**Indoor delivery robot with closed compartments**

**Who and why**
- A rental firm places robots in hotels and offices to carry parcels, meals and drinks to rooms and desks.
- Units move from site to site and get hard use: trolley knocks, slammed doors, hurried repairs.
- Yearly volume: 800. A middle-priced product.

**Carrying**
- Four closed bays, each locked separately, with powered doors.
- Each bay takes a box 100 x 280 x 200 mm and 5 kg; 20 kg in all.
- A door opens within 3 s and presses on a trapped hand with less than 50 N.
- An open door survives a hand pressing down on its edge with 70 N.
- A spilt drink of 0.3 l stays away from the electronics.
- Guests enter a code on the robot's own screen.
- Staff can reach the goods when the power is gone.

**Moving**
- 1 m/s on the level, 5 degree ramps with full load, sills of 15 mm.
- Turns round on the spot in a 750 mm passage.
- Emergency stop from top speed within 0.6 m, without software, to ISO 13850.
- One person can wheel a stopped robot away.

**Power**
- 9 hours a charge at a mean draw of 60 W.
- Uses the firm's existing dock: two contacts, 168 mm between centres, 85 mm above the floor, 29.4 V, 6 A.

**Size and mass**
- At most 550 wide, 650 long and 1,250 mm high.
- At most 70 kg empty.

**Service**
- Battery and damaged outer panels are exchanged with hand tools.

**Our means**
- Own assembly and test hall. Regular suppliers for casting, machining, plastics of all kinds, sheet metal, tube work, printing, extrusions, electronics, wiring and finishing.

## Design

**What the load cases ask**

I expect 55 kg empty. Summing the pieces gives nearer 61 kg, so I size on 61 kg, or 81 kg loaded. On a 5 degree ramp that needs 81 x 9.81 x sin 5° = 69 N. Rolling resistance adds about 12 N and a gentle 0.5 m/s² start another 40 N, so I want 121 N at the floor. On 170 mm wheels that is 5.1 N m each for two wheels.

The 750 mm passage decides where those wheels go. With driven wheels near the rear, 170 mm behind the middle, the nose would sweep a circle of about 930 mm. With the axle in the middle of a plan 571 mm long, the circle is about 604 mm. So: two driven wheels amidships, and a castor near each corner.

**Six wheels on an uneven floor**

Six rigid wheels would leave a driven wheel hanging over any dip. Each driven wheel therefore sits on a carrier that slides on two upright rods, 10 mm down and 16 mm up. Four springs give about 65 N each (1.77 N/mm x 36.7 mm). With the wheels' own weight, the tyres press on the floor with about 340 N. At a friction of 0.5 that grips with 170 N. At full droop it is still about 130 N, enough for a steady climb at 69 + 12 = 81 N; a start on the ramp, at 121 N, is to be tested.

The tyre stands 48 mm outboard of the rods, which tries to jam the slide. Long tubes in the carrier set the bushes 102 mm apart, so it binds only if friction passes 102 / (2 x 48) = 1.06. Plastic bushes stay far below that.

The motors are bought 6.5 inch hub servos, 6 N m rated and 14 N m peak, without gearing. Each has a spring-applied 5 N m brake. Braking through the motors alone would need live electronics; the pair of brakes gives 2 x 5 / 0.085 = 118 N without any. That is 1.45 m/s² loaded, or 0.50 m from 1.2 m/s on the level. A button on the cap lifts the brakes while it is held, so the robot can be pushed away.

**A slot through the middle**

The laser scanner must see legs and luggage, so the top of the robot is no place for it. In the front skirt it would see only ahead. I put it in a slot between base and tower, from 345 to 386 mm above the floor, with its beam at about 362 mm. From the front of the slot it sees about 290 degrees; the cable neck and the posts hide the rest. Depth cameras and ultrasonic sensors cover what lies above and below the beam.

The slot means that the skins cannot carry the tower. The load path is metal: a folded 4 mm steel chassis, four posts, the base deck, four short posts through the slot, the tower deck, four H-section aluminium uprights and the top deck. The largest side load is a shove that just tips the loaded robot. It is at most what would tip it over a rigid wheel: 81 x 9.81 x 0.19 / 1.1 = 137 N at the top. That puts up to about 170 N of pull or push in a slot post, on top of the weight. This is little for 16 mm steel with M6 screws: 170 / 20.1 = 8 MPa in the thread, and bending of 137 / 4 x 0.039 = 1.3 N m adds 3 MPa in the post.

**Doors that stay out of the guest's way**

Two levels of two bays give four doors. A roller shutter needs room for its roll, which the bays would lose. A leaf on a plain hinge would stand about 143 mm out at right angles, where trolleys catch it. I use two links of unequal length instead. The leaf steps out, turns about 42 degrees and comes to rest round the front corner. Its meeting edge is then more than 130 mm from the middle and at most about 20 mm ahead of the shut doors. The links run under the cargo floor and over its ceiling.

A 10 rpm worm gearmotor turns the crank through 100 degrees in 1.7 s. It gives 1 N m, or 20 N at the 49.6 mm crank. A hand on the door could strip the worm, so a tolerance ring between hub and crank slips at 1.6 N m. The crank floats on its pin; the 10 mm thick guide link carries the leaf. The 70 N asked is worst at the free edge of an upper leaf, 0.229 m from the link's pivot on the deck, so I size the pivots for 70 x 0.229 = 16 N m. The link then sees 16,000 / (20 x 10² / 6) = 48 MPa in its full section and about 80 MPa beside a threaded hole.

A solenoid bolt locks each leaf and springs back when power fails. A sheet guard shuts the lower links off from the slot.

**Bays, skins and how they are made**

The bays lie in one moulded housing with a shelf and two loose dividers. A rimmed tray covers the lower floor. It slopes by 1 degree, so its mean depth is about 6 mm over 258 x 318 mm: half a litre.

At 800 a year, moulded ABS in aluminium tools suits the skins, and laser-cut, folded steel suits decks and brackets, with no tools to pay for. Moulding asks for an even wall, here about 3 mm, at least 1 degree of draft on the main walls and one direction of draw for each piece. The tower narrows from 456 to 344 mm as it rises, and I part it into side shells, head band, brow and door leaves. A knocked panel can then be replaced alone. The cap, with the 8 inch screen, is PC-ABS. Wheel carriers are milled from 6061; rods, tubes, sleeves and hubs are turned.

**Power and wiring**

The dock's 29.4 V fits seven lithium cells in series. A bought 25.2 V, 26 Ah pack holds 655 Wh; nine hours at 60 W take 540 Wh. A stop button low on the rear is hard to reach for anyone standing, so a second one is on the cap. Both have yellow collars. Their four normally closed contacts, all in series, feed the drive relay, the driver's enable input and the brakes, so no software lies in between. With a flat main pack the brakes would stay on for good, so a 25.2 V, 0.8 Ah reserve battery under the cap feeds the button that lifts them. The main pack keeps it charged. The trunk climbs through two 30 mm grommets in each deck at the slot. The wheel cables have a loop for the suspension travel.

**Order of building**

Castors, carriers and wheels go on the chassis, then the power board, posts and base deck. The tower is built on the bench, lowered on and screwed from below. The battery follows from underneath on its own tray, held by four screws. The skirts go on last, since they come off for fuses and sockets. The rear opening is left uncovered here, as in service. Its flanges and hook slots are ready, but the removable panel that closes it still has to be designed.

**Check against the brief**

- **Bays:** met. The tightest places leave 112 mm of width (lower bays), 315 mm of depth (upper bays, ahead of which the door's bracket hangs) and 229 mm of height at the lower mouth, less up to 5 mm that I expect the loaded shelf to sink. The 20 kg load, 10 kg a level, is to be tested for creep in the plastic.
- **Doors:** 1.7 s and separate locks, met. Pinch force is limited by motor current to an estimated 36 N, to be tested. The 70 N push is also to be tested, because the leaf's moulded bosses are unproven.
- **Spill:** missed on the move. While the robot stands level, the tray holds 0.3 l in the lower bays, though it can cross to the neighbouring bay; a ramp or hard braking carries it over the 9 mm rim. The shelf has no rim, so the upper bays are to be tested. Both levels need trays with higher rims. The lower mouth leaves 229 - 5 - 200 = 24 mm for that; whether it holds the surge of hard braking is to be tested.
- **Screen:** an 8 inch touch screen on the cap, 1.1 m up; met.
- **Goods without power:** missed. The bolts spring back, but the shut leaves have no handle, only a 1.6 mm gap between them. A flat battery also unlocks them for anyone. The bolts must lock without power and open to a staff key, and each leaf needs a finger grip. How one key reaches four bolts, and where a grip leaves the bay closed, has to be worked out.
- **Speed, ramp, turning:** 1.2 m/s, 121 N needed against 141 N rated, and 604 mm; met. The larger base asked for below turns within 604 x 550 / 476 = 698 mm.
- **Sills:** missed. With about 230 N on the front castors, pushing them up 10 mm from rest needs 230 x 25.5 / 27.5 = 213 N against 170 N of grip. I expect 10 mm from a rolling start. The 75 mm castors are the price of swivelling inside the skirts. Larger ones, about 75 x 15 / 10 = 113 mm in the same proportion, must come in and be tested on 15 mm, in a longer base with the chassis raised over them. From rest, the driven tyres need a friction of 48 / 70 = 0.69 on 15 mm, so larger or grippier ones must be worked out too. Whether the larger castors can swivel within the 650 mm allowed is to be checked.
- **Emergency stop:** 0.50 m on the level plus the brakes' reaction, to be tested. Missed down a 5 degree ramp: (118 - 69) / 81 = 0.60 m/s² takes 1.2 m. It needs stronger brakes and more load on the driven wheels, or a downhill speed limit without software. The circuit needs no software. One button is on the cap, 1.1 m up; the other sits low on the rear, 166 mm up, so ISO 13850 is to be assessed. An empty robot can nod by up to about 3 degrees; castors further out must curb that.
- **Wheeling away:** about 12 N on the level and 81 N up the ramp, met. With the main pack flat, the reserve battery holds 25.2 x 0.8 = 20 Wh and the brakes take 2 x 8 = 16 W, so it lifts them for more than an hour.
- **Run time and dock:** 655 Wh against 540 Wh, and contacts 168 mm apart and 85 mm up; met on paper with a new, full pack. Below 540 / 655 = 82% it misses, so what ageing and the charging diodes cost must be worked out.
- **Size and mass:** 476 x 571 x 1,113 mm and 55 to 61 kg, met. The rear panel and the larger base have 70 - 61 = 9 kg left, still to be summed.
- **Service:** missed with hand tools alone. They undo every screw, but to change the battery the robot must be raised and its side and rear skirts taken off to reach the plugs, and the tower must be lifted off to change a base band or hang a lower door leaf. In the larger base, the battery, bands and lower leaves must come out while the robot stands on its wheels with its tower on. Until then a locking lift must raise and carry the robot, and a hoist the tower.
- **Hard use:** not shown. Skins, leaves and links must be tested with trolley knocks and slammed doors.
- **Cost:** not costed; whether it suits a middle price must be settled before release.

One more weak spot: about 60 N sideways at the top tips an empty robot, because its sprung wheels give way. Skids would help, but they would take the ground clearance that sills need. Driven wheels and castors must stand further out, in a base up to 550 mm wide. Those 37 mm a side add only about 61 x 9.81 x 0.037 / 1.1 = 20 N, so the roll that the wheels' springs allow must be limited too; the tipping force is to be worked out and tested.

**Too easily tipped, too hard to service**

The model that follows has none of the changes still asked for above. All of them hold up its release.

design.py (build123d, millimetres) builds the pieces and their assembly, and ends with product, the parts list, where each made piece names the folder of its shop programs. Its other words: bodies: what moves as one, the first standing still; joins: how the copies of a body hold; joints: a tree, each at 0 in the pose drawn; stops: copies that meet at the end of a range; loops: pins that close a linkage; rolls: how it runs on the floor; springs: their two ends; cables: drawn only; order: each copy with the way it comes from, and how far; show: about six seconds of the product at work; along: threaded on before the wire is fixed; carries: the load of its use; yearly: how many are made in a year; spec: the ratings, loads, sizes and flows of such a product; drives: what moves each axis; tools: tool points with their payload. Part 1 of 4:

FILE: design.py
"""Indoor delivery robot with four closed bays, as it stands for service with its rear body panel off.

It travels along +y. The doors are at +y, the docking face at -y.
"""
import functools
import math

from build123d import *


# ---- Skins: rows of (height, half width, depth to the rear, depth to the front)
FULLNESS = 2.7  # exponent of the oval plan
BASE = ((40, 233, 273, 273), (115, 238, 279, 279), (190, 237, 277, 277), (270, 234, 270, 270), (345, 227, 260, 260))
TOWER = ((386, 228, 262, 262), (550, 222, 258, 258), (720, 212, 250, 250), (890, 196, 238, 233), (1060, 172, 220, 200))
CAP = ((1060, 171, 219, 199), (1079, 158, 203, 184), (1098, 141, 183, 165))
WALL = 3
GAP = 0.8  # between panels
CORNER_R, ROOT_R = WALL / 2, 0.8  # inside corners of the mouldings: between walls, and beside a seat or at the root of a ledge
DRAFT = 1
SLOPE = math.tan(math.radians(DRAFT))
SHUT_OFF = 3  # where the two halves of a mould shut on each other
SHUT_SLOPE = math.tan(math.radians(SHUT_OFF))

# ---- Holes for screws. Metric screws without a lock nut go in with medium threadlocker; those that pass through a moulding go in dry, with a nylon patch (DIN 267-28)
CLEAR = {3: 3.4, 3.5: 3.9, 4: 4.5, 4.2: 4.6, 6: 6.6}
CORE = {3: 2.5, 4: 3.3, 5: 4.2, 6: 5, 8: 6.8}
TAP_DEPTH, DRILL_DEPTH, LEAD_IN = 15, 19, 0.5  # of the blind M6 holes
STUD, BOARD_HOLE, STEM_HOLE, WASHER_T = 6, 3.2, 12.5, 1.6  # a standoff's stud; for M3 in a board; for the M12 stems in the cap; of an M8 washer
PLUG, PLUG_HOLE, CLINCH_HOLE = (12, 5), 11.5, 10.5  # rubber plug over a screw, and its hole; for an M8 clinch nut

# ---- Base shells
SKIRT_Z, BASE_TOP = BASE[0][0], BASE[-1][0]
SKIRT_SEAM = 140  # side skirts reach this far along y; the band is parted there too
BAND_EDGE = ((300, 204), (243, 204, 25), (153, 284, 30))  # lower edge of the silver band: y, z, radius
SHOULDER_R, SHOULDER_W = 12, 26
TONGUE = ((162, 352), (156, 328, 15), (126, 298, 25))  # black tongue of the slot cover: x, z, radius
FINGER_GROOVE = (8, 310)  # in the tongue: radius, lower end
BAND_SLIT = (-103, 5.5, 274)  # x, width, lower end; its edges lean by the shut-off
BAND_BOSSES = {-1: ((185, -152), (210, 0), (200, 115)), 1: ((150, 202), (45, 243))}  # x, y in the rear and front band
NECK_Y, NECK_SIZE, NECK_TOP = -70, (210, 200), 398
COVER_SCREWS, COVER_HOLE = ((150, -90), (130, 130)), 5  # wide holes take up the scatter of the cover's shrinkage
BUMPER_Z, BUMPER_IN, BUMPER_LAP = 16, (9, 6, 13), 6  # set in at its foot, at its top and inside
FRONT_STRIP_IN = (3.5, 2.5, 6.5)  # thinner, to pass the front castors
EDGE, EDGE_W, EDGE_LEAD = ((44, 9), (52, 17), (76, 15), (84, 7)), 180, (64, 5)  # safety edge: z and how far it stands out; half width; z and size of its lead's hole
CONTACT_X, CONTACT_Z, CONTACT_SIZE, CONTACT_TURN, CONTACT_PITCH = 84, 85, (80, 14, 8), 12, 50
CONTACT_HOLE, CONTACT_SLEEVE = (5.3, 6.4), (6, 6.8, 2)  # tapped and drilled depth; the sleeve in the wall, its hole and its flange
BUTTON_Z, BUTTON_D, BUTTON_WELL, BUTTON_HOLE, BUTTON_TRAVEL = 166, 35, 44, 22.3, 4  # standard 22 mm panel hole
BUTTON_SEAT = -268
SIDE_MID = -16  # middle of the side skirt's openings
GRIP, GRIP_NIB = (148, 32, 214), 8  # length, height, z of the recess; radius of the nib that parts it into two lobes
AIR_SLOTS = (8, 16, (6, 20))  # in the recess: count, pitch, size
LOW_SLOT = (30, 6, 48)  # length, height, z
SIDE_SCREWS = ((-52, 176), (52, 176), (-52, 60), (52, 60))
SIDE_SLOT = (30, 54, 120, 28)  # width, height, z, pitch of its two screws
SONAR_SIDE, SONAR_FRONT = (-120, 222, 222), (120, 146, 252)  # across, z, seat
SONAR_D, SONAR_WELL = 16, 21

# ---- Tower shells
TOWER_Z, TOWER_TOP, CAP_TOP = TOWER[0][0], TOWER[-1][0], CAP[-1][0]
HEAD_Z, HEAD_NOTCH = 918, (134, 927)  # lower edge; half width and height of its raised middle
HEAD_SEAM = -20
FLANGE_DEPTH, RIB, RIM = 6, 2, 2.5
FLANGE_FRONT = ((-8, 370), (-22, 805, 150), (-126, 940))  # where the recessed flange begins: y, z, radius
FLANGE_REAR = ((-207, 490, 6), (-120, 490, 38), (-116, 552, 10), (-126, 570, 10), (-128, 766, 10), (-118, 782, 10), (-115, HEAD_Z - GAP))
FLANGE_RIBS = (560, 770)
HOOK_SLOT, HOOK_POCKET = (-54, 438, 10, 30), (-66, 437, (64, 40), 1.5)  # y, z, width, height; y, z, size and depth of the pocket round it
FOOT_RIB = ((-193, 478), -128, 2.6)  # inside the lip of the flange's foot: its corner, where it ends, its width
SOUND_PORT = (12, 1030, 22, 16)
SCOOP = ((-250, 1062), (-206, 1022), (-245, 921))  # side view of the head's scoop
SCOOP_W, SCOOP_FLARE = 46, 0.7
SLIT, APERTURE = (76, 7, 1032), (11, 1007)
JAMB = 143  # half width of the door opening
DOOR_SPLIT, BROW_Z = 702, 1023
SCREEN_Y, GLASS, PANEL = 78, (190, 112, 1.5), (176, 98, 9)
AERIAL_AT, AERIAL, DOME = (66, -115), (28, 15), (32, 6)
RELEASE_AT, RELEASE_HOLE = (0, -70), 16.2  # the brakes are off while this button is held
CAP_STOP_AT = (-95, -45)  # the second stop button, within reach of anyone standing
CAP_POSTS, CAP_POST_L = ((85, -95), (115, 5)), 80

# ---- Inner housing
TUB_WALL, TUB_W, TUB_FRONT, TUB_REAR, TUB_R = 3.5, 140, 270, -205, 60  # its walls lean by the draft
TUB_CORNER_R = 2  # inside, where its walls meet; one wall more outside
TUB_FLOOR, TUB_ROOF = 437, 970  # outside, at the front
TUB_STEPS = ((-110, 507), (-120, 857))  # y and z of the step under and over the rear wall
TUB_RIM = 5.5  # the rim lies this far inside the skin
FLOOR_NOTCH = ((54, 237, 4), (72, 249), (76, 300))  # for the lower leaves' brackets
ROOF_NOTCH = ((58, 200, 4), (90, 216), (94, 300))  # for the upper leaves' brackets
BAY_FLOOR_T, BAY_FLOOR_H, BAY_FLOOR_REAR, BAY_FLOOR_NOSE = 3, 12, -88, (224, (76, 245, 6), (59, 235, 6))  # the tray in the lower bays
BULGE = (90, 100, 562, -240)  # width, height, z, y of its face
LAMP_Z, LAMP_D, LAMP_PITCH, LAMPS = 785, 18, 26, 5
HOOD = (122, 134, -232, 35)  # light cover: half width, height, y of its face, corner radius
HOOD_END = -177  # its flanks end here in a blunt edge, short of running out on the housing
HOOD_SCREWS = (66, 46)
LIGHT_BOARD, LIGHT_HOLES, LIGHT_BOARD_Y = (140, 44), ((62, 15), (-62, 15), (62, -15), (-62, -15)), -214
SHELF_Z, SHELF_H, DIVIDER_T, GROOVE, DIVIDER_PLAY = 696, 12, 4, 6, 0.4
SHELF_RIBS, SHELF_GROOVE, TUB_GROOVES = range(-120, 181, 60), (20, 420), ((456, 496), (868, 948))  # y; middle and length; z from and to
DIVIDER_REAR, DIVIDER_FRONT, DIVIDER_NOSE = TUB_REAR + 9, 243, 212
ROOF_GROOVE, ROOF_SLOT = 10, 178  # hold the upper divider's top edge: y at which the ribs end, and at which the slot for its tab begins
CATCH_AT, CATCH_PIN, CATCH_BOSS, CATCH_HOLE = (70, 234), (5, 40), 10, (4.6, 4.95)  # a pin through the shelf holds the free ends of two leaves; its hole as cored and as reamed
LEDGE, LEDGE_T, LEDGE_Z = ((10, 252), (16, 238, 5), (56, 220, 6), (92, 220, 10), (125, 216, 3), (130, 252)), (2.2, 3), 14  # plan; thickness at tip and root; from the split, clear of the loaded shelf
CATCH_SLOT, CATCH_ANGLE, CATCH_FLARE = (7, 30), 42, 8  # in the ledge: width and length; along the leaf's last move
RAIL, RAIL_Y, RAIL_PITCH, SHELF_SCREWS = (20, 3, 300), 20, 120, (13, 130)
TAPE_T, GLUE = 0.4, 0.03
TAPES = (((-145, -100), (-162, -66), (728, 780)), ((-145, -93), (-215, -66), (585, 636)), ((-44, 44), (-250, -225), (516, 568)))  # x, y and z that each covers
CORNER_PLUGS, WALL_PLUGS = ((19, 661), (45, 653)), ((-104, 535), (-96, 878))  # degrees round the right corner or y on the left wall, and z

# ---- Chassis and running gear
SHEET, TRAY_T, LIGHT_SHEET = 4, 3, 2
EDGE_BREAK = 0.3  # on cut edges that a hand meets
FLOOR_Z, FLOOR_SIZE, WING_Z = 34, (328, 200), 104  # underside of the floor, top of the wings
WING = ((214, 108, 4), (214, 138, 10), (194, 174), (168, 174, 2), (168, 208, 10), (108, 244, 10))
SKIRT_TAB, SKIRT_PADS = (72, 256, 34, 196), (128, 184)  # x, y, width, top; heights at which an end skirt bears on it
CORNER_TAB, SKIRT_SCREWS, SKIRT_DROP = (184, 186, 20, 220), (188, 212), 12  # its screws lie over the tyres, behind the side skirts; how far it drops to clear the band
WHEEL_D, WHEEL_W, TRACK, AXLE_D, AXLE_FLATS, AXLE_L = 170, 45, 380, 16, 14, 49
HUB_BEARINGS, BEARING_W = ((20, 37, -18), (15, 32, 8)), 9  # 6904 and 6002: bore, outside, where they begin
STATOR_R, STATOR_W, YOKE, TEETH, POLES, AIR_GAP, MAGNET_T, RIM_R = 55, 22, (36, 42), 27, 30, 0.5, 2.5, 66
BRAKE_R, BRAKE_W, BRAKE_GAP = (22.5, 35.5), (9.5, 2.5), 0.2  # in the hub: radii; magnet and armature; air gap when released
ROD_X, ROD_Y, ROD_D, BUSH_D, ROD_SPIGOT = 142, 45, 12, 14, (9, 3)  # the spigots stand in reamed holes of chassis and bridge
ROD_WASHER = (17, 6.4, 3)  # DIN 7349: it bridges the spigot's hole
TUBE_D, TUBE_SEAT, TUBE_L, TUBE_PRESS = 20, 18, 112, 0.04  # it sets a rod's two bushes 102 apart, against the tyre's 48 of overhang
CARRIER, CARRIER_R, CARRIER_Z = (40, 120, 39.7), 8, 53
CLAMP, CLAMP_PITCH = (36, 62, 10), 38
BRIDGE_Z, BRIDGE_W, BRIDGE_LEG, BRIDGE_FOOT, BRIDGE_SCREW = 186, 36, 104, 132, 122
DROOP, BUMP = 10, 16
SPRING_D, SPRING_WIRE, SPRING_COILS, SPRING_FREE = 26, 2.2, 10, 130  # 65 N each: the wheels carry 340 N, the castors the rest of the weight
CASTOR_AT = ((85, 195), (116, -170))  # front and rear, as far out as they can swivel
GUARD_X, GUARD_EAR, GUARD_EAR_W = 220, (197, 118), 20
GUARD_W, GUARD_Z = 92, (48, 150, 186)  # half width; foot, shoulder and top
BATTERY, STRAP_W, STRAP_LUG, STRAP_SCREW, STRAP_FOOT, STRAP_PAD = (140, 160, 124), 40, 28, 81, 88, 4
BATTERY_SOCKETS = (((55, -60), (17, 9)), ((34, -60), (9, 6)))  # place and size: power, thermistor
BATTERY_WAY, BATTERY_TRAY, BATTERY_SCREWS = (180, 167), (220, 174), (100, 60)  # the opening in the floor, and the tray that shuts it
POST_D, BASE_POST, DECK_Z = 16, (170, 143), 321
DECK_WINDOWS = ((230, 90, -48), (200, 70, -188))  # in the base deck: width, length, y
CLIP_X, CLIP_Y, WHEEL_CLIP = 132, (90, -70), (88, 100)  # cable clips under it
SLOT_POSTS = ((143, -165), (178, 60))
LIDAR_Y, LIDAR_HOLES, LIDAR_WAY, LIDAR_PLATE, LIDAR_SCREWS = 185, 44, 68, (104, 64), (44, 22)  # on its plate it comes down, and out at either side
DRIVER, DRIVER_Y, DRIVER_HOLES = (150, 97, 31), 70, (140, 70)
POWER_BOARD, POWER_HOLES, POWER_Y = (220, 100), ((105, 45), (-105, 45), (105, -45), (9, -45), (-105, -45), (30, 45)), -174
TRUNK, TRUNK_D = (78, -122), 30
CAMERA, CAMERA_HOLES = (90, 25, 25), 45
CAMERAS = {"front": (268, 146, 0), "rear": (208, 1037, 35), "brow": (189, 1046, 20)}  # each lens: how far out, its height, its tilt toward the floor
CAMERA_BRACKET_W, CAMERA_FOOT, WINDOW, WINDOW_CLEAR = 60, (20, 22), (90, 24, 2), (80, 16)
FRONT_WINDOW_Y, BROW_WINDOW = 272, (197, 1040)  # of the panes' backs

# ---- Tower frame
DECKS = ((403, 0), (989, -50))  # underside of tower deck and top deck, and how far their door gear lies forward
UPRIGHT, UPRIGHT_X, UPRIGHT_Y, UPRIGHT_HOLES = 20, 155, (70, -80), (800, 890, 950)
SHELL_TAB_X, SHELL_TAB_Y, SHELL_TAB_Z, SHELL_TAB_W = 204, (-45, 100), 478, 24  # high enough for a driver from inside the bay
DECK_EDGES = (((194, 135, 8), (194, -110, 30), (165, -180, 40), (85, -233, 20)), ((168, 84, 6), (168, -95, 15), (114, -184, 10)))  # x, y, radius
SHELL_SCREWS = ((70, 950), (-80, 890), (-80, 800))  # through the uprights
HEAD_TAB, HEAD_SCREWS = (85, -194, 28, 1046), (1012, 1036)
STAY_Y, STAY_X, STAY_SCREW, STAY_FEET = -178, (84, 140), (112, -156), (94, 116)
STAY_BAR, STAY_FLANGE, STAY_SEAT, STAY_FOOT, STAY_KNEE = 11, 32, 32, 42, 66
TUB_POST, STANDOFF_L, CUSHION = (122, 60), 30, (16, 4.5)
TRAY_Y, TRAY_W, TRAY_Z, TRAY_FLANGE, TRAY_BOSS, TRAY_FEET = -138, 170, 868, 32, (72, 912), (60, -158)
DOOR_BOARD, DOOR_HOLES, DOOR_BOARD_Y, DOOR_BOARD_Z = (110, 60), ((50, 25), (-50, 25), (50, -25), (-50, -25)), -25, 902
COMPUTER, COMPUTER_AT, COMPUTER_HOLES = (96, 80, 58), (18, -184), (107, 50)
SWITCH_TAB, SWITCH_FEET, SWITCH_Z, SWITCH_CUT = (-56, -243, 28, 474), (-205, -223), 455, (13, 19.4)
HEAD_WAY, HEAD_WAY_D = (102, -145), 24
HUB, HUB_Y, HUB_HOLES = (70, 44, 14), -60, 80
RESERVE, RESERVE_Y = (70, 36, 36), -15  # reserve battery for the brakes; its screws are as far apart as the hub's
BOARD_T, BOARD_POST = 1.6, 10
SPEAKER_AT, SPEAKER_HOLES = (128, -42), 50
BROW_EDGE, BROW_TAB_W = ((32, 6, 6), (32, 70, 20), (65, 130, 20), (65, 174), (46, 174), (46, 145, 4), (30, 145)), 14
BROW_POSTS, BROW_FACE, BROW_SCREWS = ((22, 46), (22, 15)), 182, (58, 1043)

# ---- Door gear of a right-hand lower leaf
CRANK_PIVOT, GUIDE_PIVOT, CRANK_PIN, GUIDE_PIN, GUIDE_BOW = (95, 156), (92, 92), (58, 189), (15, 160), 13
DOOR_SWING, MOTOR_TURN, MOTOR_HOLE = 100, 125, 10.5
CRANK_T, CRANK_W, CRANK_TOP = 5, 18, -7.5  # heights count from the deck's underside
CLUTCH_HUB, CLUTCH_RING, CLUTCH_PRESS = (17, 7), (12, 10.5), 0.08  # the hub's collar; a tolerance ring between hub and crank slips at 1.6 N m, under the gearbox's peak
LOCK_AT, LOCK, LOCK_EARS, BOLT_D, BOLT_OUT, BOLT_TRAVEL = (32, 139), (20, 30, 18), 32, 8, 10, 8  # the bolt stands 0.5 beside the leaf's bearing block
GUARD_REAR, GUARD_DROP, GUARD_POSTS, GUARD_FLANGE = 71, 20, ((20, 86), (170, 125)), (430, 18)  # finger guard under the lower door gear
PIN_D, PIN_L, PIN_BUSH, PIN_HOLE = 8, 12, 10, 6.1  # the crank floats on this pin, so the gearmotor carries no weight
GUIDE_T, GUIDE_W, GUIDE_TOP = 10, 20, -4  # the guide link carries the leaf, and 16 N m of a hand's push on it
BLOCK, BLOCK_HOLES, BLOCK_THREAD = (25, 35, 20), (17, 26), (10, 13)  # bearing block; tapped and drilled depth
COLLAR, JOURNAL, SLEEVE_BORE, COLLAR_HOLE = (19, 6.8), (11.96, 22.5), 8.2, 20.2  # the lower bush's flange locates a block in that hole
STOP_D, STOP_H, STOP_OFFSET, STOP_AT = 12, 12, 1, (0.5, 0.22)  # eccentric stops, and where along the guide link they meet it when shut and open
SENSOR_R, SENSOR_ANGLES = 35, (170, 102)  # the link comes under a sensor 4 degrees before each stop
SENSOR_SCREW, SENSOR_HOLE, SENSOR_GAP = 11, 6.5, 1.5
BRACKET_T, LEAF_FACE, LEAF_FLANGE = 5, 247, (5, 51, 97)  # y of the flange's face; its two edges and its height
LEAF_SCREWS, LEAF_HOLE, LEAF_RIB = ((14, 42), (45, 89)), 5.5, 80  # columns and rows; wide holes let the leaf be set by 1 each way
DECK_NOSE = ((50, 135, 10), (75, 160, 10), (95, 174, 8), (112, 174, 10))
DOOR_ARM = ((1.5, 236, 4), (1.5, 141, 5), (31, 141, 5), (31, 166, 10), (73, 183, 9), (62, 201, 9), (32, 206, 8), (32, 236, 4))
BRACKET_FOOT = ((5, 237), (5, 233), (2, 230), (2, 183, 4), (32, 183, 4), (32, 233, 2), (51, 233), (51, 237))
FOOT_SCREWS, FOOT_HOLE = ((17, 202), (17, 224)), 6.6  # two M5 hold a leaf on its arm, in holes that let its depth be set
FOOT_SHIFT = 11  # an upper bracket stands this much further out, on its second pair of holes

# ---- Sockets on the boards, from each board's middle
POWER_SOCKETS = {"battery": (52, 32), "thermistor": (82, 40), "drive": (-52, 32), "charge": (100, -8), "switch": (-72, 6), "stop": (0, -44), "computer": (-72, -14),
                 "driver bus": (-44, -44), "upper doors": (70, -44), "lower doors": (54, -44), "upper bus": (38, -44), "lower bus": (22, -44),
                 "bumper -1": (-13, -44), "bumper 1": (-22, -44), "release": (-102, -4), "cap stop": (-60, 10), "brake -1": (-102, -32), "brake 1": (-90, -44),
                 "sonar 1": (-60, -44), "sonar 2": (-60, -29), "sonar 3": (-49, -29), "sonar 4": (-38, -29)}
DOOR_SOCKETS = {"supply": (24, -24), "bus": (4, -24), "light": (-24, -24), "motor 1": (50, 2), "motor -1": (-50, 2), "lock 1": (50, -12), "lock -1": (-50, -12),
                "shut 1": (14, 25), "open 1": (32, 25), "shut -1": (-14, 25), "open -1": (-32, 25)}
LIGHT_SOCKET = (-40, 15)

# ---- Swivel castor, as sold
CASTOR_D = 75  # wheel diameter
CASTOR_W = 25  # tread width
CASTOR_H = 100  # total height, floor to plate top
CASTOR_PL = 77  # plate length
CASTOR_PW = 67  # plate width
CASTOR_PT = 2.5  # plate thickness
CASTOR_HX = 61.5  # bolt holes apart, along the plate's length
CASTOR_HY = 51.5  # bolt holes apart, along its width
CASTOR_HOLE = 8.2  # bolt hole
CASTOR_OFF = 20  # axle behind the swivel axis
CASTOR_HUB = 32  # hub length, between the fork's legs
CASTOR_AXLE = 8  # axle bolt
CASTOR_T = 2.5  # fork sheet thickness
CASTOR_RACE = 50  # diameter of the swivel bearing
CASTOR_RH = 9  # height of the swivel bearing

# ---- Worm gear motor of a door, as sold
WORM_BOX_L = 46  # gearbox length
WORM_BOX_W = 32  # gearbox width
WORM_BOX_H = 25  # gearbox height
WORM_END = 14.5  # from the shaft to the gearbox's far end
WORM_MOTOR = 24.4  # motor diameter
WORM_MOTOR_L = 31  # motor length
WORM_SHAFT = 6  # output shaft's diameter
WORM_OUT = 14  # shaft beyond the mounting face
WORM_FLAT = 5.5  # shaft across its flat
WORM_FLAT_L = 11  # length of the flat
WORM_BACK = 0  # shaft beyond the other side (0 = one shaft end)
WORM_BOSS = 10  # diameter of the bush round the shaft
WORM_BOSS_H = 0.8  # height of that bush
WORM_HX = 33  # fixing holes, along the gearbox
WORM_HY = 18  # fixing holes, across
WORM_SCREW = 3  # fixing thread, metric coarse
WORM_DEEP = 5  # depth of the thread

# ---- Brake release button, as sold
RELEASE_BARREL = 16  # barrel thread, major diameter
RELEASE_HEAD = 18  # head diameter
RELEASE_HEAD_H = 2  # head height
RELEASE_BUTTON = 12  # button diameter
RELEASE_RAISE = 0.3  # how far the button stands above the head
RELEASE_TRAVEL = 2.5  # button travel
RELEASE_THREAD_L = 15  # threaded length behind the panel's front
RELEASE_DEPTH = 26  # depth behind the panel's front, without the tabs
RELEASE_TABS = [[-4.0, 0], [0, 0], [4.0, 0]]  # tabs' places, x and y
RELEASE_TAB_L = 7  # tab length
RELEASE_NUT = 18  # nut across flats
RELEASE_PANEL = 2  # panel thickness for which the nut is drawn
RELEASE_RING = []  # diameter of the light ring, on lit sizes

# ---- Worked out
CASTOR_HOLES = (CASTOR_HX, CASTOR_HY)
MOTOR_HOLES = [(WORM_END - WORM_BOX_L / 2 + s * WORM_HX / 2, t * WORM_HY / 2) for s in (-1, 1) for t in (-1, 1)]
X, Y, Z = Vector(1, 0, 0), Vector(0, 1, 0), Vector(0, 0, 1)
UP = (Align.CENTER, Align.CENTER, Align.MIN)
DOWN = (Align.CENTER, Align.CENTER, Align.MAX)
SIDES = (1, -1)
AXLE_Z = WHEEL_D / 2
FLOOR_TOP = FLOOR_Z + SHEET
CARRIER_TOP = CARRIER_Z + CARRIER[2]
SPRING_L = BRIDGE_Z - CARRIER_TOP
ROD_L, ROD_FIT, SPIGOT_FIT = BRIDGE_Z - FLOOR_TOP, ROD_D - 0.08, ROD_SPIGOT[0] - 0.03
AXLE_SLOT = (AXLE_FLATS + 0.05, CARRIER_TOP - AXLE_Z + AXLE_D / 2)  # width and depth: the shaft stands 0.3 proud, so the plate clamps it
TUBE_TOP = CARRIER_Z + TUBE_L
BUFFER_H = BRIDGE_Z - TUBE_TOP - 1 - BUMP
BATTERY_TOP = FLOOR_Z + BATTERY[2]
DECK_TOP = DECK_Z + SHEET
TOWER_DECK, TOP_DECK = DECKS[0][0], DECKS[1][0]
BASE_POST_L, SLOT_POST_L, UPRIGHT_L = DECK_Z - WING_Z, TOWER_DECK - DECK_TOP, TOP_DECK - TOWER_DECK - SHEET
ARM_Z = SHEET - BRACKET_T  # a door arm's top is level with the deck's
CRANK_L = math.dist(CRANK_PIVOT, CRANK_PIN)
BROW_PLATE, CAP_FOOT = TOP_DECK + SHEET + STANDOFF_L, TOP_DECK + SHEET + CAP_POST_L


# ======================================================================== shared shapes
def both(points):
    """Each point and its mirror image across the middle plane."""
    return [(s * p[0], *p[1:]) for p in points for s in SIDES]


def quarters(x, y):
    return [(s * x, t * y) for t in SIDES for s in SIDES]


def closed(half):
    """A whole outline from its right half."""
    return [*half, *[(-p[0], *p[1:]) for p in reversed(half)]]


def outline(corners):
    """A face from corners (u, v) or (u, v, radius)."""
    runs = []
    for k, corner in enumerate(corners):
        here, before, after = (Vector(*corners[(k + d) % len(corners)][:2]) for d in (0, -1, 1))
        if len(corner) < 3:
            runs.append((here,))
            continue
        a, b = (before - here).normalized(), (after - here).normalized()
        half = math.acos(a.dot(b)) / 2
        leg = corner[2] / math.tan(half)
        runs.append((here + a * leg, here + (a + b).normalized() * corner[2] * (1 / math.sin(half) - 1), here + b * leg))
    edges = []
    for run, after in zip(runs, runs[1:] + runs[:1]):
        if len(run) == 3:
            edges.append(Edge.make_three_point_arc(*run))
        if (run[-1] - after[0]).length > 1e-6:
            edges.append(Edge.make_line(run[-1], after[0]))
    face = Face(Wire(edges))
    return face if face.normal_at().Z > 0 else -face


def grown(face, by):
    """An outline moved outward all round; inward if by is negative."""
    if not by:
        return face
    face = Face(face.outer_wire().offset_2d(by, kind=Kind.INTERSECTION))
    return face if face.normal_at().Z > 0 else -face


def prism(face, axis, start, end):
    """An outline drawn out along an axis; its coordinates are (y, z) along X, (x, z) along Y, (x, y) along Z."""
    plane = {"X": Plane.YZ, "Y": Plane.XZ, "Z": Plane.XY}[axis]
    way = {"X": X, "Y": Y, "Z": Z}[axis]
    return Solid.extrude(Pos(way * start) * (plane * face), way * (end - start))


def block(xs, ys, zs):
    return Solid.make_box(abs(xs[1] - xs[0]), abs(ys[1] - ys[0]), abs(zs[1] - zs[0]), Plane((min(xs), min(ys), min(zs))))


def facing(at, way):
    """A plane at a point, square to a direction, with its x axis level."""
    way = Vector(way).normalized()
    return Plane(tuple(at), x_dir=X if abs(way.Z) > 0.99 else Z.cross(way), z_dir=way)


def pin(at, way, d, length):
    return Solid.make_cylinder(d / 2, length, facing(at, way))


def well(at, way, size, length, inset=0.0, r=None, draft=2, edge=0):
    """A pocket that widens from its floor at a point; edge is the radius round that floor. With inset, the same pocket seen from that deep in its wall."""
    w, h = (s + 2 * inset for s in size)
    with BuildPart() as pocket:
        with BuildSketch(facing(at, way).offset(-inset)):
            if r is not None:
                RectangleRounded(w, h, max(r + inset, 0.5))
            elif w == h:
                Circle(w / 2)
            else:
                SlotOverall(max(w, h), min(w, h), rotation=90 * (h > w))
        extrude(amount=length + inset, taper=-draft)
        if edge:
            fillet(pocket.faces().sort_by(Axis(at, way))[0].edges(), edge + inset)
    return pocket.part


def sizes_at(rows, z):
    """Half width, rear and front depth at a height, on the smooth curve through the rows."""
    weights = [math.prod((z - o[0]) / (r[0] - o[0]) for o in rows if o is not r) for r in rows]
    return [sum(w * r[k] for w, r in zip(weights, rows)) for k in (1, 2, 3)]


def oval_points(rows, z, inset, count):
    a, rear, front = (s - inset for s in sizes_at(rows, z))
    points = []
    for k in range(count):
        c, s = math.sin(2 * k * math.pi / count), math.cos(2 * k * math.pi / count)
        r = (abs(c) ** FULLNESS + abs(s) ** FULLNESS) ** (-1 / FULLNESS)
        points.append(Vector(-a * r * c, (front if s > 0 else rear) * r * s, z))
    return points + points[:1]


def oval(rows, z, inset=0.0):
    """The plan of a skin at a height, as its left and right half."""
    points = oval_points(rows, z, inset, 32)
    halves = ((points[:17], -1), (points[16:], 1))
    speed = (points[1] - points[0]).length
    return Wire([Edge.make_spline(p, [X * (s * speed), X * (-s * speed)], parameters=list(range(17)), scale=False) for p, s in halves])


@functools.cache
def skin(rows, inset=0.0, top=None, edge=0.0):
    """The solid inside a skin. It runs past both ends, or closes at top with a rounded edge."""
    low, high = rows[0][0] - 8, top or rows[-1][0] + 8
    body = Solid.make_loft([oval(rows, low + (high - low) * k / (len(rows) - 1), inset) for k in range(len(rows))])
    return body.fillet(edge, body.faces().sort_by(Axis.Z)[-1].edges()) if edge else body


def skin_y(rows, x, z, inset=0.0, side=1):
    """Where the skin lies in front of (side 1) or behind (side -1) a point."""
    a, rear, front = (s - inset for s in sizes_at(rows, z))
    return side * (front if side > 0 else rear) * (1 - (abs(x) / a) ** FULLNESS) ** (1 / FULLNESS)


def skin_x(rows, y, z, inset=0.0):
    a, rear, front = (s - inset for s in sizes_at(rows, z))
    return a * (1 - (abs(y) / (front if y > 0 else rear)) ** FULLNESS) ** (1 / FULLNESS)


def add_bosses(bosses, screw, within=None, hollow=None):
    """Screw bosses (tip, way, length to the wall), cored down to the wall and ending inside it. On a steep wall the core follows the face of hollow."""
    for tip, way, length in bosses:
        reach = length + (12 if hollow else 6 if within else 1)
        boss = Solid.make_cone(screw, screw + reach * SLOPE, reach, facing(tip, way))
        add(boss.intersect(within).solids()[0] if within else boss)
        mouth, depth = 0.84 * screw / 2, reach if hollow else length
        core = Solid.make_cone(mouth, mouth - 0.55 * SLOPE * depth, depth - 0.3, facing(tip, way))
        add(core.intersect(hollow).solids()[0] if hollow else core, mode=Mode.SUBTRACT)


def sharp_edges(part, inside=True):
    """The edges along which two faces meet in a sharp inside, or outside, corner."""
    beside = {}
    for face in part.faces():
        for edge in face.edges():
            beside.setdefault(edge, []).append(face.normal_at(edge @ 0.5))
    return ShapeList(edge for edge, normals in beside.items() if normals[0].cross(normals[-1]).dot(edge % 0.5) * (-1 if inside else 1) > 0.1)


def add_holes(points, way, d, length=12):
    """Holes that reach half their length to each side of their points."""
    with Locations(*[facing(p, way) for p in points]):
        Cylinder(d / 2, length, mode=Mode.SUBTRACT)


def add_fold(corner, out, up, width, height, t, neck=10, r=5, lean=0):
    """A flange bent up at a radius of one thickness, square or leaning outward. Its outer faces meet at corner; the tip's corners have radius r."""
    plane = Plane(Vector(*corner), x_dir=out, z_dir=out.cross(up)).offset(-width / 2)
    tip, inner = (turned((u, height), (0, 0), -lean) for u in (0, -t))
    section = outline([(-neck - 2 * t, 0), (0, 0, 2 * t), tip, inner, (-t * math.tan(math.radians(45 - lean / 2)), t, t), (-neck - 2 * t, t)])
    flange = Solid.extrude(plane * section, plane.z_dir * width)
    if r:
        across, along = (way.rotate(Axis((0, 0, 0), plane.z_dir), -lean) for way in (out, up))
        flange = flange.fillet(r, flange.edges().filter_by(Axis((0, 0, 0), across)).group_by(Axis((0, 0, 0), along))[-1])
    add(flange)


def hat(half, height, foot, t):
    """Section of a strap with two feet on v = 0; half and height are inside sizes."""
    outer = [(foot, 0), (foot, t), (half + t, t, t), (half + t, height + t, 2 * t)]
    inner = [(-half, 0, 2 * t), (-half, height, t)]
    return outline([*closed(outer), *closed(inner)])


def turned(point, about, angle):
    v = (Vector(*point) - Vector(*about)).rotate(Axis.Z, angle) + Vector(*about)
    return v.X, v.Y


# ======================================================================== base shells
def under_band(lift=0.0):
    """All that lies below the band's lower edge."""
    return prism(outline(closed([(300, 0), *[(y, z + lift, *r) for y, z, *r in BAND_EDGE]])), "X", -300, 300)


def contact_seat(side):
    """Middle of a charging contact's back, and the way that it faces."""
    way = (-Y).rotate(Axis.Z, side * CONTACT_TURN)
    return Vector(side * CONTACT_X, skin_y(BASE, CONTACT_X, CONTACT_Z, side=-1), CONTACT_Z) - way * (CONTACT_SIZE[2] - 1), way


def contact_screws(side, depth=WALL + CONTACT_SLEEVE[2]):
    """On the flanges of the two sleeves behind a contact, or at another depth."""
    seat, way = contact_seat(side)
    return [seat + Z.cross(way) * (s * CONTACT_PITCH / 2) - way * depth for s in SIDES]


@functools.cache
def rear_skirt_form(inset):
    with BuildPart() as form:
        add(skin(BASE, inset))
        add(well((0, BUTTON_SEAT, BUTTON_Z), -Y, (BUTTON_WELL, BUTTON_WELL), 25, inset, edge=ROOT_R), mode=Mode.SUBTRACT)
        for side in SIDES:
            seat, way = contact_seat(side)
            room = well(seat + Y * 16 + way * 1.5, -Y, (CONTACT_SIZE[0] + 1, CONTACT_SIZE[1] + 1), 45, inset, draft=1.5)
            add(room.split(facing(seat, way).offset(-inset)), mode=Mode.SUBTRACT)
    return form.part


@functools.cache
def front_skirt_form(inset):
    with BuildPart() as form:
        add(skin(BASE, inset))
        add(well(front_window(), Y, WINDOW[:2], 20, inset, r=6), mode=Mode.SUBTRACT)
        for x, z, y in both([SONAR_FRONT]):
            add(well((x, y, z), Y, (SONAR_WELL, SONAR_WELL), 25, inset), mode=Mode.SUBTRACT)
    return form.part


def add_end_skirt(form, end):
    add(form(0.0))
    add(form(WALL), mode=Mode.SUBTRACT)
    add(block((-300, 300), (end * (SKIRT_SEAM + GAP / 2), end * 300), (SKIRT_Z, BASE_TOP)), mode=Mode.INTERSECT)
    add(under_band(-GAP), mode=Mode.INTERSECT)
    for (x, y, *_), heights in ((SKIRT_TAB, SKIRT_PADS), (CORNER_TAB, SKIRT_SCREWS)):
        add_bosses([((s * x, end * y, z), Y * end, skin_y(BASE, x + 2, z, WALL) - y) for s in SIDES for z in heights], 4.2, skin(BASE, WALL / 2), skin(BASE, 0.75 * WALL))


def make_rear_skirt():
    with BuildPart() as skirt:
        add_end_skirt(rear_skirt_form, -1)
        fillet(sharp_edges(skirt.part).filter_by(GeomType.BSPLINE).filter_by(lambda edge: not edge.is_closed), CORNER_R)  # where the pockets leave the skin
        add_holes([(0, BUTTON_SEAT, BUTTON_Z)], Y, BUTTON_HOLE)
        add_holes([p for side in SIDES for p in contact_screws(side, WALL / 2)], Y, CONTACT_SLEEVE[1])
    return skirt.part


def edge_lead():
    return Vector(0, skin_y(BASE, 0, EDGE_LEAD[0]), EDGE_LEAD[0])


def make_front_skirt():
    with BuildPart() as skirt:
        add_end_skirt(front_skirt_form, 1)
        add(well(front_window() - Y * 6, Y, WINDOW_CLEAR, 10, r=4, draft=0), mode=Mode.SUBTRACT)
        add_holes([(x, y, z) for x, z, y in both([SONAR_FRONT])], Y, SONAR_D)
        add_holes([edge_lead()], Y, EDGE_LEAD[1])
    return skirt.part


def side_screws():
    """(y, z) of the four screws in round pockets and of the two in the upright slot."""
    return [(SIDE_MID + y, z) for y, z in SIDE_SCREWS] + [(SIDE_MID, SIDE_SLOT[2] + s * SIDE_SLOT[3] / 2) for s in SIDES]


@functools.cache
def side_skirt_form(inset):
    floor = -GUARD_X - WALL
    with BuildPart() as form:
        add(skin(BASE, inset))
        nib = Solid.make_cone(GRIP_NIB - inset, GRIP_NIB - inset - 1.5, 40, facing((floor + 11, SIDE_MID, GRIP[2] + GRIP[1] / 2), -X))
        add(well((floor + 6, SIDE_MID, GRIP[2]), -X, GRIP[:2], 30, inset, r=10, edge=CORNER_R).cut(nib), mode=Mode.SUBTRACT)
        add(well((floor, SIDE_MID, SIDE_SLOT[2]), -X, SIDE_SLOT[:2], 25, inset, edge=CORNER_R), mode=Mode.SUBTRACT)
        for y, z in side_screws()[:4]:
            add(well((floor, y, z), -X, (13, 13), 25, inset, draft=6, edge=CORNER_R), mode=Mode.SUBTRACT)
        add(well((-SONAR_SIDE[2], *SONAR_SIDE[:2]), -X, (SONAR_WELL, SONAR_WELL), 20, inset), mode=Mode.SUBTRACT)
    return form.part


def make_side_skirt():
    with BuildPart() as skirt:
        add(side_skirt_form(0.0))
        add(side_skirt_form(WALL), mode=Mode.SUBTRACT)
        add(block((-300, 0), (GAP / 2 - SKIRT_SEAM, SKIRT_SEAM - GAP / 2), (SKIRT_Z, BAND_EDGE[-1][1] - GAP)), mode=Mode.INTERSECT)
        fillet(sharp_edges(skirt.part).filter_by(GeomType.BSPLINE).filter_by_position(Axis.X, -300, -SONAR_SIDE[2]), CORNER_R)  # where the pockets leave the skin
        add_holes([(-GUARD_X, y, z) for y, z in side_screws()], X, CLEAR[4])
        add_holes([(-SONAR_SIDE[2], *SONAR_SIDE[:2])], X, SONAR_D)
        add(well((-GUARD_X, SIDE_MID, LOW_SLOT[2]), -X, LOW_SLOT[:2], 25, draft=0), mode=Mode.SUBTRACT)
        count, pitch, size = AIR_SLOTS
        with BuildSketch(facing((-GUARD_X, SIDE_MID, GRIP[2]), X)):
            with GridLocations(pitch, 0, count, 1):
                SlotOverall(size[1], size[0], rotation=90)
        extrude(amount=10, mode=Mode.SUBTRACT)
    return skirt.part


def shoulder(inset):
    """The base's skin, closed at the floor of the slot."""
    return skin(BASE, inset, BASE_TOP - inset, SHOULDER_R - inset)


def tongue(grow=0.0):
    return prism(grown(outline(closed(TONGUE)), grow), "Y", -300, -150)


def slot_floor(grow=0.0):
    """The opening inside the band's shoulder."""
    return Solid.extrude(Face(oval(BASE, BASE_TOP, SHOULDER_W - grow)).translate((0, 0, -25)), Z * 90)


def band_bosses():
    return both(BAND_BOSSES[-1] + BAND_BOSSES[1])


def band_slit():
    (x, w, low), high = BAND_SLIT, 310
    mouth = w / 2 + (high - low) * SHUT_SLOPE
    return prism(outline([(x - mouth, high), (x - w / 2, low, 2), (x + w / 2, low, 2), (x + mouth, high)]), "Y", -300, -200)


def add_band(end):
    add(shoulder(0.0))
    add(shoulder(WALL), mode=Mode.SUBTRACT)
    add(under_band(), mode=Mode.SUBTRACT)
    add(slot_floor(), mode=Mode.SUBTRACT)
    add(block((-300, 300), (SKIRT_SEAM + end * GAP / 2, end * 300), (100, 400)), mode=Mode.INTERSECT)
    add_bosses([((x, y, DECK_TOP), Z, BASE_TOP - WALL - DECK_TOP) for x, y in both(BAND_BOSSES[end])], 3.5)


def make_rear_band():
    with BuildPart() as band:
        add_band(-1)
        add([tongue(), band_slit()], mode=Mode.SUBTRACT)
    return band.part


def make_front_band():
    with BuildPart() as band:
        add_band(1)
    return band.part


@functools.cache
def slot_cover_form(inset):
    with BuildPart() as form:
        add(shoulder(inset))
        add(well((0, NECK_Y, NECK_TOP), -Z, NECK_SIZE, NECK_TOP - BASE_TOP + 10, -inset, r=25, draft=3, edge=CORNER_R + WALL))
        r, low = FINGER_GROOVE
        add(Solid.make_cone(r + inset, r + 1 + inset, 50, facing((0, skin_y(BASE, 0, low, 2.5 - r, -1), low - inset), (0, 0.06, 1))), mode=Mode.SUBTRACT)
        for x, y in both(COVER_SCREWS):
            add(well((x, y, DECK_TOP + WALL), Z, (10, 10), 25, inset, edge=ROOT_R), mode=Mode.SUBTRACT)
    return form.part


def make_slot_cover():
    with BuildPart() as cover:
        add(slot_cover_form(0.0))
        add(slot_cover_form(WALL), mode=Mode.SUBTRACT)
        add(slot_floor(-GAP).fuse(tongue(-GAP)), mode=Mode.INTERSECT)
        fillet(sharp_edges(cover.part).filter_by(Plane.XY), CORNER_R)  # the roots of the neck and of the screw wells
        add_holes([(x, y, DECK_TOP) for x, y in both(COVER_SCREWS)], Z, COVER_HOLE)
        add_holes([(x, y, BASE_TOP) for x, y in both(SLOT_POSTS)], Z, POST_D + 2)
        add_holes([(x, y, NECK_TOP) for x, y in both([TRUNK])], Z, TRUNK_D + 4)
        add_holes([(0, LIDAR_Y, BASE_TOP)], Z, LIDAR_WAY)
    return cover.part


# ======================================================================== tower shells
def doorway(grow=0.0):
    """All that lies on the doors' side of the right-hand jamb, which is cut at 45 degrees."""
    heights = [TOWER_Z - 40 + k * (TOWER_TOP - TOWER_Z + 60) / 6 for k in range(7)]
    line = [Vector((JAMB - skin_y(TOWER, JAMB, z)) / math.sqrt(2) + grow, z) for z in heights]
    corners = [line[-1], Vector(-500, heights[-1]), Vector(-500, heights[0]), line[0]]
    face = Face(Wire([Edge.make_spline(line), *[Edge.make_line(a, b) for a, b in zip(corners, corners[1:])]]))
    plane = Plane((0, 0, 0), x_dir=(1, -1, 0), z_dir=(-1, -1, 0)).offset(-450)
    return Solid.extrude(plane * face, plane.z_dir * 900)


def flange_zone(inset=0.0):
    """Where the side shell is recessed to take the rear panel."""
    face = grown(outline([*FLANGE_FRONT, (-290, FLANGE_FRONT[-1][1]), (-290, FLANGE_FRONT[0][1])]), inset)
    lean = Vector(1, 0.1, 0)
    return Solid.extrude(Pos(X * 210 - lean * 120) * (Plane.YZ * face), lean * 160)


@functools.cache
def side_shell_form(inset):
    with BuildPart() as form:
        add(skin(TOWER, inset))
        add(flange_zone(inset).cut(skin(TOWER, inset + FLANGE_DEPTH)), mode=Mode.SUBTRACT)
        y, z, size, depth = HOOK_POCKET
        add(well((205, y, z), X, size, 30, inset, r=4).cut(skin(TOWER, inset + FLANGE_DEPTH + depth)), mode=Mode.SUBTRACT)
    return form.part


def side_view():
    """The side shell's edges, seen along x."""
    seam = HEAD_SEAM + GAP / 2
    return outline([(300, TOWER_Z - 3), (10, TOWER_Z - 3), (0, TOWER_Z + 0.7), (FLANGE_REAR[0][0], TOWER_Z + 0.7, 6), *FLANGE_REAR, (seam, HEAD_Z - GAP),
            (seam, TOWER_TOP - 0.6), (300, TOWER_TOP - 0.6)])


def drafted(face, way):
    """An outline drawn outward through the side shell, narrowing (1) or widening (-1) by a light draft."""
    return Solid.extrude_taper(Plane.YZ.offset(120) * face, X * 120, 0.6 * way)


@functools.cache
def make_right_side_shell():
    face = UPRIGHT_X + UPRIGHT / 2
    with BuildPart() as shell:
        add(side_shell_form(0.0))
        with BuildPart(mode=Mode.PRIVATE) as ribs:  # a lip round the flange, two ribs across it, and one inside its foot
            add(block((100, 260), (-230, -2), (TOWER_Z - 4, HEAD_Z + 4)))
            add(drafted(grown(side_view(), -RIB - 1.9), -1), mode=Mode.SUBTRACT)
            for z in FLANGE_RIBS:
                add(prism(outline([(170, z - RIB), (240, z - RIB / 4), (240, z + RIB / 4), (170, z + RIB)]), "Y", -150, 10))
            (y, z), end, w = FOOT_RIB
            rib = outline([(y - w, TOWER_Z - 2), (y, TOWER_Z - 2), (y, z - w, 3), (end, z - w), (end, z), (y - w, z, 3 + w)])
            extrude(Plane.YZ.offset(160) * rib, 60, X, taper=0.6)
            add(skin(TOWER, 1.0), mode=Mode.INTERSECT)
        add(ribs.part)
        add(side_shell_form(WALL), mode=Mode.SUBTRACT)
        add(drafted(grown(side_view(), 0.9), 1), mode=Mode.INTERSECT)
        split(bisect_by=Plane.XY.offset(TOWER_Z))
        add(doorway(GAP / 2), mode=Mode.SUBTRACT)
        for y, z, w, h in (HOOK_SLOT, SOUND_PORT):
            add(well((160, y, z), X, (w, h), 80, r=3, draft=0), mode=Mode.SUBTRACT)
        seats = [(SHELL_TAB_X, y, SHELL_TAB_Z) for y in SHELL_TAB_Y] + [(face, y, z) for y, z in SHELL_SCREWS]
        recess = lambda y, z: FLANGE_DEPTH * (y < 0 and z < 850)
        add_bosses([((x, y, z), X, skin_x(TOWER, y, z, WALL + recess(y, z)) - x - 0.5) for x, y, z in seats], 4.2, side_shell_form(WALL / 2))
    return shell.part


def mirrored(part):
    with BuildPart() as other:
        add(mirror(part, Plane.YZ, mode=Mode.PRIVATE))
    return other.part


def make_left_side_shell():
    return mirrored(make_right_side_shell())


@functools.cache
def head_band_form(inset):
    depth = SCOOP[1][0]
    with BuildPart(mode=Mode.PRIVATE) as scoop:
        add(prism(grown(outline(SCOOP), inset), "X", -120, 120))
        add(prism(grown(outline(closed([(SCOOP_W + 60 * SCOOP_FLARE, depth - 60), (SCOOP_W - 10 * SCOOP_FLARE, depth + 10)])), inset), "Z", 900, 1100), mode=Mode.INTERSECT)
    with BuildPart() as form:
        add(skin(TOWER, inset))
        add(scoop.part, mode=Mode.SUBTRACT)
    return form.part


def make_head_band():
    x, y = HEAD_TAB[:2]
    with BuildPart() as band:
        add(head_band_form(0.0))
        add(head_band_form(WALL), mode=Mode.SUBTRACT)
        fillet(sharp_edges(band.part), CORNER_R)  # in and behind the scoop
        add(block((-250, 250), (-300, HEAD_SEAM - GAP / 2), (HEAD_Z, TOWER_TOP - GAP / 2)), mode=Mode.INTERSECT)  # a full gap under the cap clears the gate's vestige
        half, high = HEAD_NOTCH
        add(prism(outline(closed([(half + 4, HEAD_Z - 4), (half, high, 3)])), "Y", -300, -100), mode=Mode.SUBTRACT)
        add(well((0, -190, SLIT[2]), -Y, SLIT[:2], 50, draft=0), mode=Mode.SUBTRACT)
        add_holes([(0, -210, APERTURE[1])], Y, APERTURE[0], 40)
        add_bosses([((s * x, y, z), -Y, y - skin_y(TOWER, x + 2, z, WALL, -1)) for s in SIDES for z in HEAD_SCREWS], 3.5, skin(TOWER, WALL / 2))
    return band.part


def brow_window():
    """Middle of the brow window's back."""
    return Vector(0, *BROW_WINDOW)


def front_window():
    return Vector(0, FRONT_WINDOW_Y, CAMERAS["front"][1])


@functools.cache
def brow_form(inset):
    with BuildPart() as form:
        add(skin(TOWER, inset))
        add(well(brow_window(), Y, WINDOW[:2], 20, inset, r=6), mode=Mode.SUBTRACT)
    return form.part


def make_brow():
    x, z = BROW_SCREWS
    with BuildPart() as brow:
        add(brow_form(0.0))
        add(brow_form(WALL), mode=Mode.SUBTRACT)
        add(block((-200, 200), (100, 300), (BROW_Z, TOWER_TOP)), mode=Mode.INTERSECT)
        add(doorway(-GAP / 2), mode=Mode.INTERSECT)
        add(doorway(-GAP / 2).mirror(Plane.YZ), mode=Mode.INTERSECT)
        add(well(brow_window() - Y * 6, Y, WINDOW_CLEAR, 10, r=4, draft=0), mode=Mode.SUBTRACT)
        add_bosses([((s * x, BROW_FACE, z), Y, skin_y(TOWER, x + 2, z + 2, WALL) - BROW_FACE) for s in SIDES], 3.5, skin(TOWER, WALL / 2))
    return brow.part


@functools.cache
def cap_form(inset):
    with BuildPart() as form:
        add(skin(CAP, 1.35 * inset, CAP_TOP - inset, 10 - inset))
        add(well((0, SCREEN_Y, CAP_TOP - GLASS[2]), Z, (GLASS[0] + 0.6, GLASS[1] + 0.6), 8, inset, r=6.3), mode=Mode.SUBTRACT)
        for x, y in both(CAP_POSTS):  # wells for its screws
            add(well((x, y, CAP_FOOT + WALL), Z, (10, 10), 26, inset, edge=ROOT_R), mode=Mode.SUBTRACT)
    return form.part


def make_cap():
    with BuildPart() as cap:
        add(cap_form(0.0))
        add(cap_form(WALL), mode=Mode.SUBTRACT)
        split(bisect_by=Plane.XY.offset(TOWER_TOP + GAP / 2))
        fillet(sharp_edges(cap.part).filter_by(lambda edge: edge.is_closed), CORNER_R)  # the roots of the wells
        add(well((0, SCREEN_Y, CAP_TOP - 10), Z, (PANEL[0] + 2, PANEL[1] + 2), 12, r=3, draft=0), mode=Mode.SUBTRACT)
        add_holes([(0, 0, CAP_TOP), (*AERIAL_AT, CAP_TOP)], Z, STEM_HOLE)
        add_holes([(*RELEASE_AT, CAP_TOP)], Z, RELEASE_HOLE)
        add_holes([(*CAP_STOP_AT, CAP_TOP)], Z, BUTTON_HOLE)
        add_holes([(x, y, CAP_FOOT) for x, y in both(CAP_POSTS)], Z, CLEAR[4])
    return cap.part


def leaf_span(level):
    return ((TOWER_Z, DOOR_SPLIT - 1), (DOOR_SPLIT + 1, BROW_Z - 1))[level]

def bracket_at(level):
    """A leaf bracket's foot lies on a lower arm, and under an upper one."""
    deck, shift = DECKS[level]
    return Vector(0, shift + level * FOOT_SHIFT, deck + ARM_Z + BRACKET_T / 2 + SIDES[level] * BRACKET_T)


def leaf_screws(level):
    """Where a right-hand leaf's bosses meet its bracket."""
    return [tuple(bracket_at(level) + Vector(x, LEAF_FACE, SIDES[level] * z)) for x in LEAF_SCREWS[0] for z in LEAF_SCREWS[1]]


def leaf_rib(first, last):
    """A rib that joins two bosses and runs out toward the middle of the leaf."""
    x, y, z = first[0], first[1] + 1, last[2] + math.copysign(LEAF_RIB, last[2] - first[2])
    far = skin_y(TOWER, x, z, WALL / 2)
    web = prism(outline([(x - 0.6, y - 1), (x + 0.6, y - 1), (x + 1.1, y + 55), (x - 1.1, y + 55)]), "Z", 400, 1000)
    side = prism(outline([(y, first[2]), (y, last[2]), (far, z), (y + 54, z), (y + 54, first[2] + math.copysign(1, z - first[2]))]), "X", x - 3, x + 3)
    return web.intersect(side).solids()[0].intersect(skin(TOWER, WALL / 2)).solids()[0]


def ledge_z(level):
    return DOOR_SPLIT - SIDES[level] * LEDGE_Z


def catch_slot():
    """The pin's way into a ledge, with a flared mouth."""
    (width, length), flare = CATCH_SLOT, CATCH_SLOT[1] * math.tan(math.radians(CATCH_FLARE))
    half = [(width / 2, width / 2, width / 2 - 0.5), (width / 2, -width / 2), (width / 2 + flare, -length)]
    return Pos(*CATCH_AT) * Rot(0, 0, CATCH_ANGLE - 90) * outline(closed(half))


def ledge_plan():
    with BuildSketch(mode=Mode.PRIVATE) as plan:
        add(outline(LEDGE))
        add(catch_slot(), mode=Mode.SUBTRACT)
        fillet([v for v in plan.vertices(Select.LAST) if math.dist((v.X, v.Y), CATCH_AT) > 1.5 * CATCH_SLOT[0]], 2)
    return plan.face()


def leaf_ledge(level):
    """It stiffens the leaf's free end, and hooks behind the shelf's pin."""
    z, (tip, root), ys = ledge_z(level), LEDGE_T, [p[1] for p in LEDGE]
    wedge = prism(outline([(min(ys) - 1, z - tip / 2), (max(ys), z - root / 2), (max(ys), z + root / 2), (min(ys) - 1, z + tip / 2)]), "X", 0, JAMB)
    return prism(ledge_plan(), "Z", z - 5, z + 5).intersect(wedge).solids()[0].intersect(skin(TOWER, WALL / 2)).solids()[0]


@functools.cache
def door_leaf(level):
    with BuildPart() as leaf:
        add(skin(TOWER))
        add(skin(TOWER, WALL), mode=Mode.SUBTRACT)
        add(block((GAP, 200), (100, 300), leaf_span(level)), mode=Mode.INTERSECT)
        add(doorway(-GAP), mode=Mode.INTERSECT)
        screws = leaf_screws(level)
        add(leaf_ledge(level))
        fillet(sharp_edges(leaf.part), ROOT_R)
        add([leaf_rib(*screws[:2]), leaf_rib(*screws[2:])])
        add_bosses([((x, y, z), Y, skin_y(TOWER, x + 2, z + 2, WALL) - y) for x, y, z in screws], 3.5, skin(TOWER, WALL / 2))
    return leaf.part


def make_lower_right_leaf():
    return door_leaf(0)


def make_lower_left_leaf():
    return mirrored(door_leaf(0))


def make_upper_right_leaf():
    return door_leaf(1)


def make_upper_left_leaf():
    return mirrored(door_leaf(1))


# ======================================================================== inner housing
def tub_x(y, inset=0.0):
    return TUB_W - inset - (TUB_FRONT - y) * SLOPE


def tub_floor(y, inset=0.0):
    return TUB_FLOOR + inset + (TUB_FRONT - y) * SLOPE


def tub_roof(y, inset=0.0):
    return TUB_ROOF - inset - (TUB_FRONT - y) * SLOPE


def tub_step(y):
    """Underside of the lower rear step."""
    return TUB_STEPS[0][1] + (TUB_STEPS[0][0] - y) * SLOPE


def tub_plan(inset=0.0):
    return outline(closed([(tub_x(300, inset), 300), (tub_x(TUB_REAR + inset, inset), TUB_REAR + inset, TUB_R - inset)]))


def tub_side(inset=0.0, rear=-260, front=290):
    (y0, _), (y1, z1) = TUB_STEPS
    ledge = lambda y: z1 - inset - (y1 - y) * SLOPE
    y0, y1, r = y0 + inset, y1 + inset, 10
    return outline([(front, tub_floor(front, inset)), (y0, tub_floor(y0, inset), r - inset), (y0, tub_step(y0) + inset, r + inset), (rear, tub_step(rear) + inset),
                    (rear, ledge(rear)), (y1, ledge(y1), r + inset), (y1, tub_roof(y1, inset), r - inset), (front, tub_roof(front, inset))])


@functools.cache
def tub_form(inset):
    w, h, z, face = BULGE
    with BuildPart() as form:
        add(prism(tub_plan(inset), "Z", 400, 1000))
        add(prism(tub_side(inset), "X", -200, 200), mode=Mode.INTERSECT)
        fillet(sharp_edges(form.part, inside=False).filter_by_position(Axis.Y, face, TUB_FRONT), TUB_CORNER_R + TUB_WALL - inset)
        add(well((0, face, z), Y, (w, h), TUB_REAR - face + 8, -inset, r=8, draft=2))
    return form.part


def tub_screws():
    """Where screws pass down through the housing's floor and step, on their undersides."""
    return [(x, y, tub_floor(y)) for x, y in both([TUB_POST])] + [(x, y, tub_step(y)) for x, y in both([STAY_SCREW])]


def tub_openings():
    half = DIVIDER_T / 2 + 0.3
    slot = [(half, ROOF_SLOT, 1), (half + (ROOF_NOTCH[0][1] - ROOF_SLOT) * SHUT_SLOPE, ROOF_NOTCH[0][1], 2)]
    return [prism(outline(closed(FLOOR_NOTCH)), "Z", 380, TUB_FLOOR + 15), prism(outline(closed([*slot, *ROOF_NOTCH])), "Z", TUB_ROOF - 15, 1020)]


def key_holes():
    """On the inside of the housing's walls, in line with the side shells' screws"""
    return both([(tub_x(y, TUB_WALL), y, z) for y, z in (*SHELL_SCREWS, *[(y, SHELL_TAB_Z) for y in SHELL_TAB_Y])])


def rail_place(side):
    """The inside corner of wall and rail top, turned with the wall."""
    return Pos(side * tub_x(RAIL_Y, TUB_WALL), RAIL_Y, SHELF_Z) * Rot(0, 0, 90 * (1 - side) - side * DRAFT)


def rail_screws(side):
    return [rail_place(side) * Pos(TUB_WALL, y, -RAIL[0] / 2 - 1) * Rot(0, 90, 0) for y in (-RAIL_PITCH, 0, RAIL_PITCH)]


def roof_rib(side):
    """One flank of the groove for the upper divider's top edge. It thins toward the front, for the draft"""
    rear, x = TUB_STEPS[1][0] + 1, DIVIDER_T / 2 + 0.3
    lean = 0.55 * SLOPE * (ROOF_GROOVE - rear)
    plan = outline([(side * u, y) for u, y in ((x, rear), (x + TUB_WALL, rear), (x + TUB_WALL - lean, ROOF_GROOVE), (x + lean, ROOF_GROOVE))])
    view = outline([(rear, tub_roof(rear, TUB_WALL + GROOVE + 2)), (ROOF_GROOVE, tub_roof(ROOF_GROOVE, TUB_WALL + GROOVE + 2)),
                    (ROOF_GROOVE, tub_roof(ROOF_GROOVE, 1)), (rear, tub_roof(rear, 1))])
    return prism(plan, "Z", 900, 1000).intersect(prism(view, "X", -20, 20)).solids()[0].intersect(tub_form(1)).solids()[0]


def shelf_screws():
    """Under the rails."""
    return [(rail_place(side) * Pos(-SHELF_SCREWS[0], s * SHELF_SCREWS[1], -RAIL[1])).position for side in SIDES for s in SIDES]
